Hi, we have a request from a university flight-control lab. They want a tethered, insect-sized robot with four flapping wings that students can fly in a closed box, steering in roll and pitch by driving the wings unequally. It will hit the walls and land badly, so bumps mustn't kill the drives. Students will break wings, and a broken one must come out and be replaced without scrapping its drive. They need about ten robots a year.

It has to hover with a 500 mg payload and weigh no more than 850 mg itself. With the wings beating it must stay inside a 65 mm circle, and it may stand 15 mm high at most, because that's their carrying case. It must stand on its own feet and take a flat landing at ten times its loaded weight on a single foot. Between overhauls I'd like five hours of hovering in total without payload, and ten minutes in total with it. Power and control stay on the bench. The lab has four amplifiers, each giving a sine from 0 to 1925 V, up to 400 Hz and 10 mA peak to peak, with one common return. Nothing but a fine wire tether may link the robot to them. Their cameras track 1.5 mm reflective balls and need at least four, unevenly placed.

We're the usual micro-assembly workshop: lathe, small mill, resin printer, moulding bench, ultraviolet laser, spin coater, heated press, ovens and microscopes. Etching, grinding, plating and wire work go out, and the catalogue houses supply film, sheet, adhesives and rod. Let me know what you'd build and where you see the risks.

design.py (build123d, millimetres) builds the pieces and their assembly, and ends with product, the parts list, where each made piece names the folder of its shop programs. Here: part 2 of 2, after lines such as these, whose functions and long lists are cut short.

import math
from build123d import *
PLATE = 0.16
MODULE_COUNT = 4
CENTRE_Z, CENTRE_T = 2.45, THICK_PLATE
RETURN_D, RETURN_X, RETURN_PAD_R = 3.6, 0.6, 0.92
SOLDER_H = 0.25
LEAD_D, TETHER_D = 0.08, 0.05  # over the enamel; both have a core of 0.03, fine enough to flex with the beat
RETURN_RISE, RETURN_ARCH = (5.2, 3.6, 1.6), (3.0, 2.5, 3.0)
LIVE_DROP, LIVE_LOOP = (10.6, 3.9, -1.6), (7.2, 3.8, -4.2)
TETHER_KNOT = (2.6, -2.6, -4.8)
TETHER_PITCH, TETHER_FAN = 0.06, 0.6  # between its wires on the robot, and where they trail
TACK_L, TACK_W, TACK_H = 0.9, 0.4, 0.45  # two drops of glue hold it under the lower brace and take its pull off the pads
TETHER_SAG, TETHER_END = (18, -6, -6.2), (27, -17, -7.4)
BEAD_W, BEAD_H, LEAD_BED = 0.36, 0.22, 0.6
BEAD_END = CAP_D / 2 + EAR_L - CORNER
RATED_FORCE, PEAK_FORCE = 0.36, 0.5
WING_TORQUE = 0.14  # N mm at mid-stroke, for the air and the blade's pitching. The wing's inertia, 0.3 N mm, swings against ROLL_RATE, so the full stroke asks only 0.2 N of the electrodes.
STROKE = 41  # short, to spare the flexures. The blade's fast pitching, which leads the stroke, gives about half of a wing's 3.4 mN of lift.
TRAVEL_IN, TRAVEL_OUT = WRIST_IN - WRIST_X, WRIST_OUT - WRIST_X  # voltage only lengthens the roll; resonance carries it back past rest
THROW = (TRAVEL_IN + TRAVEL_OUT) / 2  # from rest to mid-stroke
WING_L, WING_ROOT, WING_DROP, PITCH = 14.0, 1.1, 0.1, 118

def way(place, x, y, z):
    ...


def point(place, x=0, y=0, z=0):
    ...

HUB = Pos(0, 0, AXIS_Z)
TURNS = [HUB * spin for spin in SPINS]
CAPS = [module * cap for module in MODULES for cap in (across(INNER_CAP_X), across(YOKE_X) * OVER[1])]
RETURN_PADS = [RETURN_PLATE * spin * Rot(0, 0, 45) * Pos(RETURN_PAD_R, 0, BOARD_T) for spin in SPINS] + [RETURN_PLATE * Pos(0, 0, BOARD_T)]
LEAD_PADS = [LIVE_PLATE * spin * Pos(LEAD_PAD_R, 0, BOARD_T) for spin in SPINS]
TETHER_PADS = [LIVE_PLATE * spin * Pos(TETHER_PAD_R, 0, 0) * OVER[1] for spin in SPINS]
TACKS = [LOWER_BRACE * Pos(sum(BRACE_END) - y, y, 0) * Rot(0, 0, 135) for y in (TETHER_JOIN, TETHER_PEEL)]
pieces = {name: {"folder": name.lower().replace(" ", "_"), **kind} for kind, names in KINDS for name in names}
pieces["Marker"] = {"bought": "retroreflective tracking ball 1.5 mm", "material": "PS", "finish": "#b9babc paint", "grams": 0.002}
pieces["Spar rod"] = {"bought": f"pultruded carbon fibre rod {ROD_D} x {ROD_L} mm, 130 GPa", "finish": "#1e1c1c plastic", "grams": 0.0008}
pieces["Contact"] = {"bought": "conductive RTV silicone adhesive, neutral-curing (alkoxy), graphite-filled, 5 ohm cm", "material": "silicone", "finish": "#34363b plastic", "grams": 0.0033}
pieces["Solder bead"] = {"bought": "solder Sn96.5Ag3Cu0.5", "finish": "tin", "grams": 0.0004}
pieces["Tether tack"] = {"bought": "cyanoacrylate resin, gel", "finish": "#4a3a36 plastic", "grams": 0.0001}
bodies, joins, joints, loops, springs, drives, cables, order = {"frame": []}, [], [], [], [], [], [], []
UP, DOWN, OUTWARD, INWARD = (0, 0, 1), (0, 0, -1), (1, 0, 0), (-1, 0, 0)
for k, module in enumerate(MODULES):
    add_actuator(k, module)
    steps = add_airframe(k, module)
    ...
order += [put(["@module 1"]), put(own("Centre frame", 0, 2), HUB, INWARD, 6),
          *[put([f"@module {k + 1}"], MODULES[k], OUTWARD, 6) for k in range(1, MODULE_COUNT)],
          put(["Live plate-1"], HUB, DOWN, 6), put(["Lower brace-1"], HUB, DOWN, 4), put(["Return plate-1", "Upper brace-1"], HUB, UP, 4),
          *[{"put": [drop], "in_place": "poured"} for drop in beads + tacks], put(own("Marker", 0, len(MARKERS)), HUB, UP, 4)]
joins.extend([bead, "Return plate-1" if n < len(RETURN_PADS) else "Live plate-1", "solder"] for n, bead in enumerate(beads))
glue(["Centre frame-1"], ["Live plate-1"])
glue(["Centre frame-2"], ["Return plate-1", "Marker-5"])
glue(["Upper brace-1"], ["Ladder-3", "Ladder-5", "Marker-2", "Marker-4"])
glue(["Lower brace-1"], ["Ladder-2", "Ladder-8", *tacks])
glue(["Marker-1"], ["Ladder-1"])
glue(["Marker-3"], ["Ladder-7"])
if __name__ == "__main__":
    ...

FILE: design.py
    # Supply: four rails, one to each actuator, from bench amplifiers: 0 to 1925 V sine at 330 Hz, 7 mA peak to peak into 1.8 nF.
    #   Rail n: tether wire n > inner pad n of the live plate > track > outer pad n > live lead > outer contact > five live electrodes.
    #   Common return: five return electrodes > inner contact > return lead > return plate > fifth tether wire.
    # There is no brake, encoder or sensor on board: cameras follow the markers.
    # Caps, yokes and keys insulate, whatever the frame is made of. At full stroke 0.7 of air lies between a live contact and the frame,
    # and 0.27 more between the frame and the return. Contacts and solder beads are bare (3 mJ a roll): the robot runs in a shut enclosure
    # and is handled with tweezers. Current limit, discharge resistors, interlock and stop button belong to the bench.
    # The tether runs on to the amplifiers and is drawn cut short
    def wire(d, *stations):
        cables.append({"d": d, "finish": "#c8403a plastic", "through": [[body, point(place), way(frame, *heading)] for body, place, frame, heading in stations]})

    def tether(strand, *start):
        lay, fan = Pos(0, 0, -TETHER_PITCH * (strand + 1)), TETHER_FAN * (strand - MODULE_COUNT / 2)
        wire(TETHER_D, *start, ("frame", lay * HUB * Pos(TETHER_KNOT), HUB, (1, -1, 0)),
             *[("frame", lay * tack * Pos(x, 0, 0), tack, OUTWARD) for tack in TACKS for x in (-TACK_L / 2, TACK_L / 2)],
             ("frame", lay * HUB * Pos(TETHER_SAG) * Pos(0, fan / 2, 0), HUB, (1, -0.8, -0.2)), ("frame", HUB * Pos(TETHER_END) * Pos(fan, fan, 0), HUB, (0.6, -1, 0)))

    for k, turn in enumerate(TURNS):
        slider = f"slider {k + 1}"
        # Each lead's bare end lies along its cap's ear, bedded in the contact's bead.
        (inner_end, inner_ear), (outer_end, outer_ear) = ([cap * Pos(BEAD_END - bed, 0, PLATE + BEAD_H / 2) for bed in (LEAD_BED, 0)] for cap in CAPS[2 * k:2 * k + 2])
        wire(LEAD_D, ("frame", inner_end, turn, (0, 1, 0)), ("frame", inner_ear, turn, (0, 1, 0)),
             ("frame", turn * Pos(RETURN_RISE), turn, (-1, -0.4, 1)), ("frame", turn * Pos(RETURN_ARCH), turn, (-1, -0.6, 0.2)),
             ("frame", RETURN_PADS[k] * Pos(0, 0, SOLDER_H), turn, (-1, -1, -0.6)))
        wire(LEAD_D, (slider, outer_end, turn, (0, 1, 0)), (slider, outer_ear, turn, (0, 1, 0)), ("frame", turn * Pos(LIVE_DROP), turn, (-0.4, 0, -1)),
             ("frame", turn * Pos(LIVE_LOOP), turn, (-1, 0, 0)), ("frame", LEAD_PADS[k], turn, UP))
        tether(k, ("frame", TETHER_PADS[k] * Pos(0, 0, SOLDER_H), turn, DOWN))
    tether(MODULE_COUNT, ("frame", RETURN_PADS[-1], HUB, DOWN), ("frame", HUB * Pos(RETURN_X, 0, -CENTRE_Z), HUB, DOWN))

    def beat(travel, pitch):
        return {"move": {f"{axis} {k + 1}": value for k in range(MODULE_COUNT) for axis, value in (("actuator", round(travel, 3)), ("pitch", pitch))},
                "seconds": 0.35, "steady": True}

    WINGBEAT = [beat(THROW, PITCH / 2), beat(TRAVEL_OUT, 0), beat(THROW, -PITCH / 2), beat(TRAVEL_IN, 0)]

    product = {
        "name": "Four-winged flapping microrobot with soft actuators",
        "yearly": 10,
        "pieces": pieces,
        "bodies": bodies,
        "joins": joins,
        "joints": joints,
        "loops": loops,
        "springs": springs,
        "drives": drives,
        "cables": cables,
        "order": order,
        "tools": [{"on": "Centre frame-1", "at": point(HUB), "payload_kg": 0.0005}],
        "balances": True,
        "show": [*WINGBEAT * 4, beat(0, 0)],
        "spec": {"grams": 0.75, "size": [56, 56, None], "volts": 1925,
                 "loads": [{"joint": f"actuator {k + 1}", "newtons": PEAK_FORCE} for k in range(MODULE_COUNT)],
                 "work": [{"drive": "actuator 1", "by": "motor", "out": "stroke 1", "travel": STROKE, "newtons": WING_TORQUE, "rated": RATED_FORCE}]},
    }
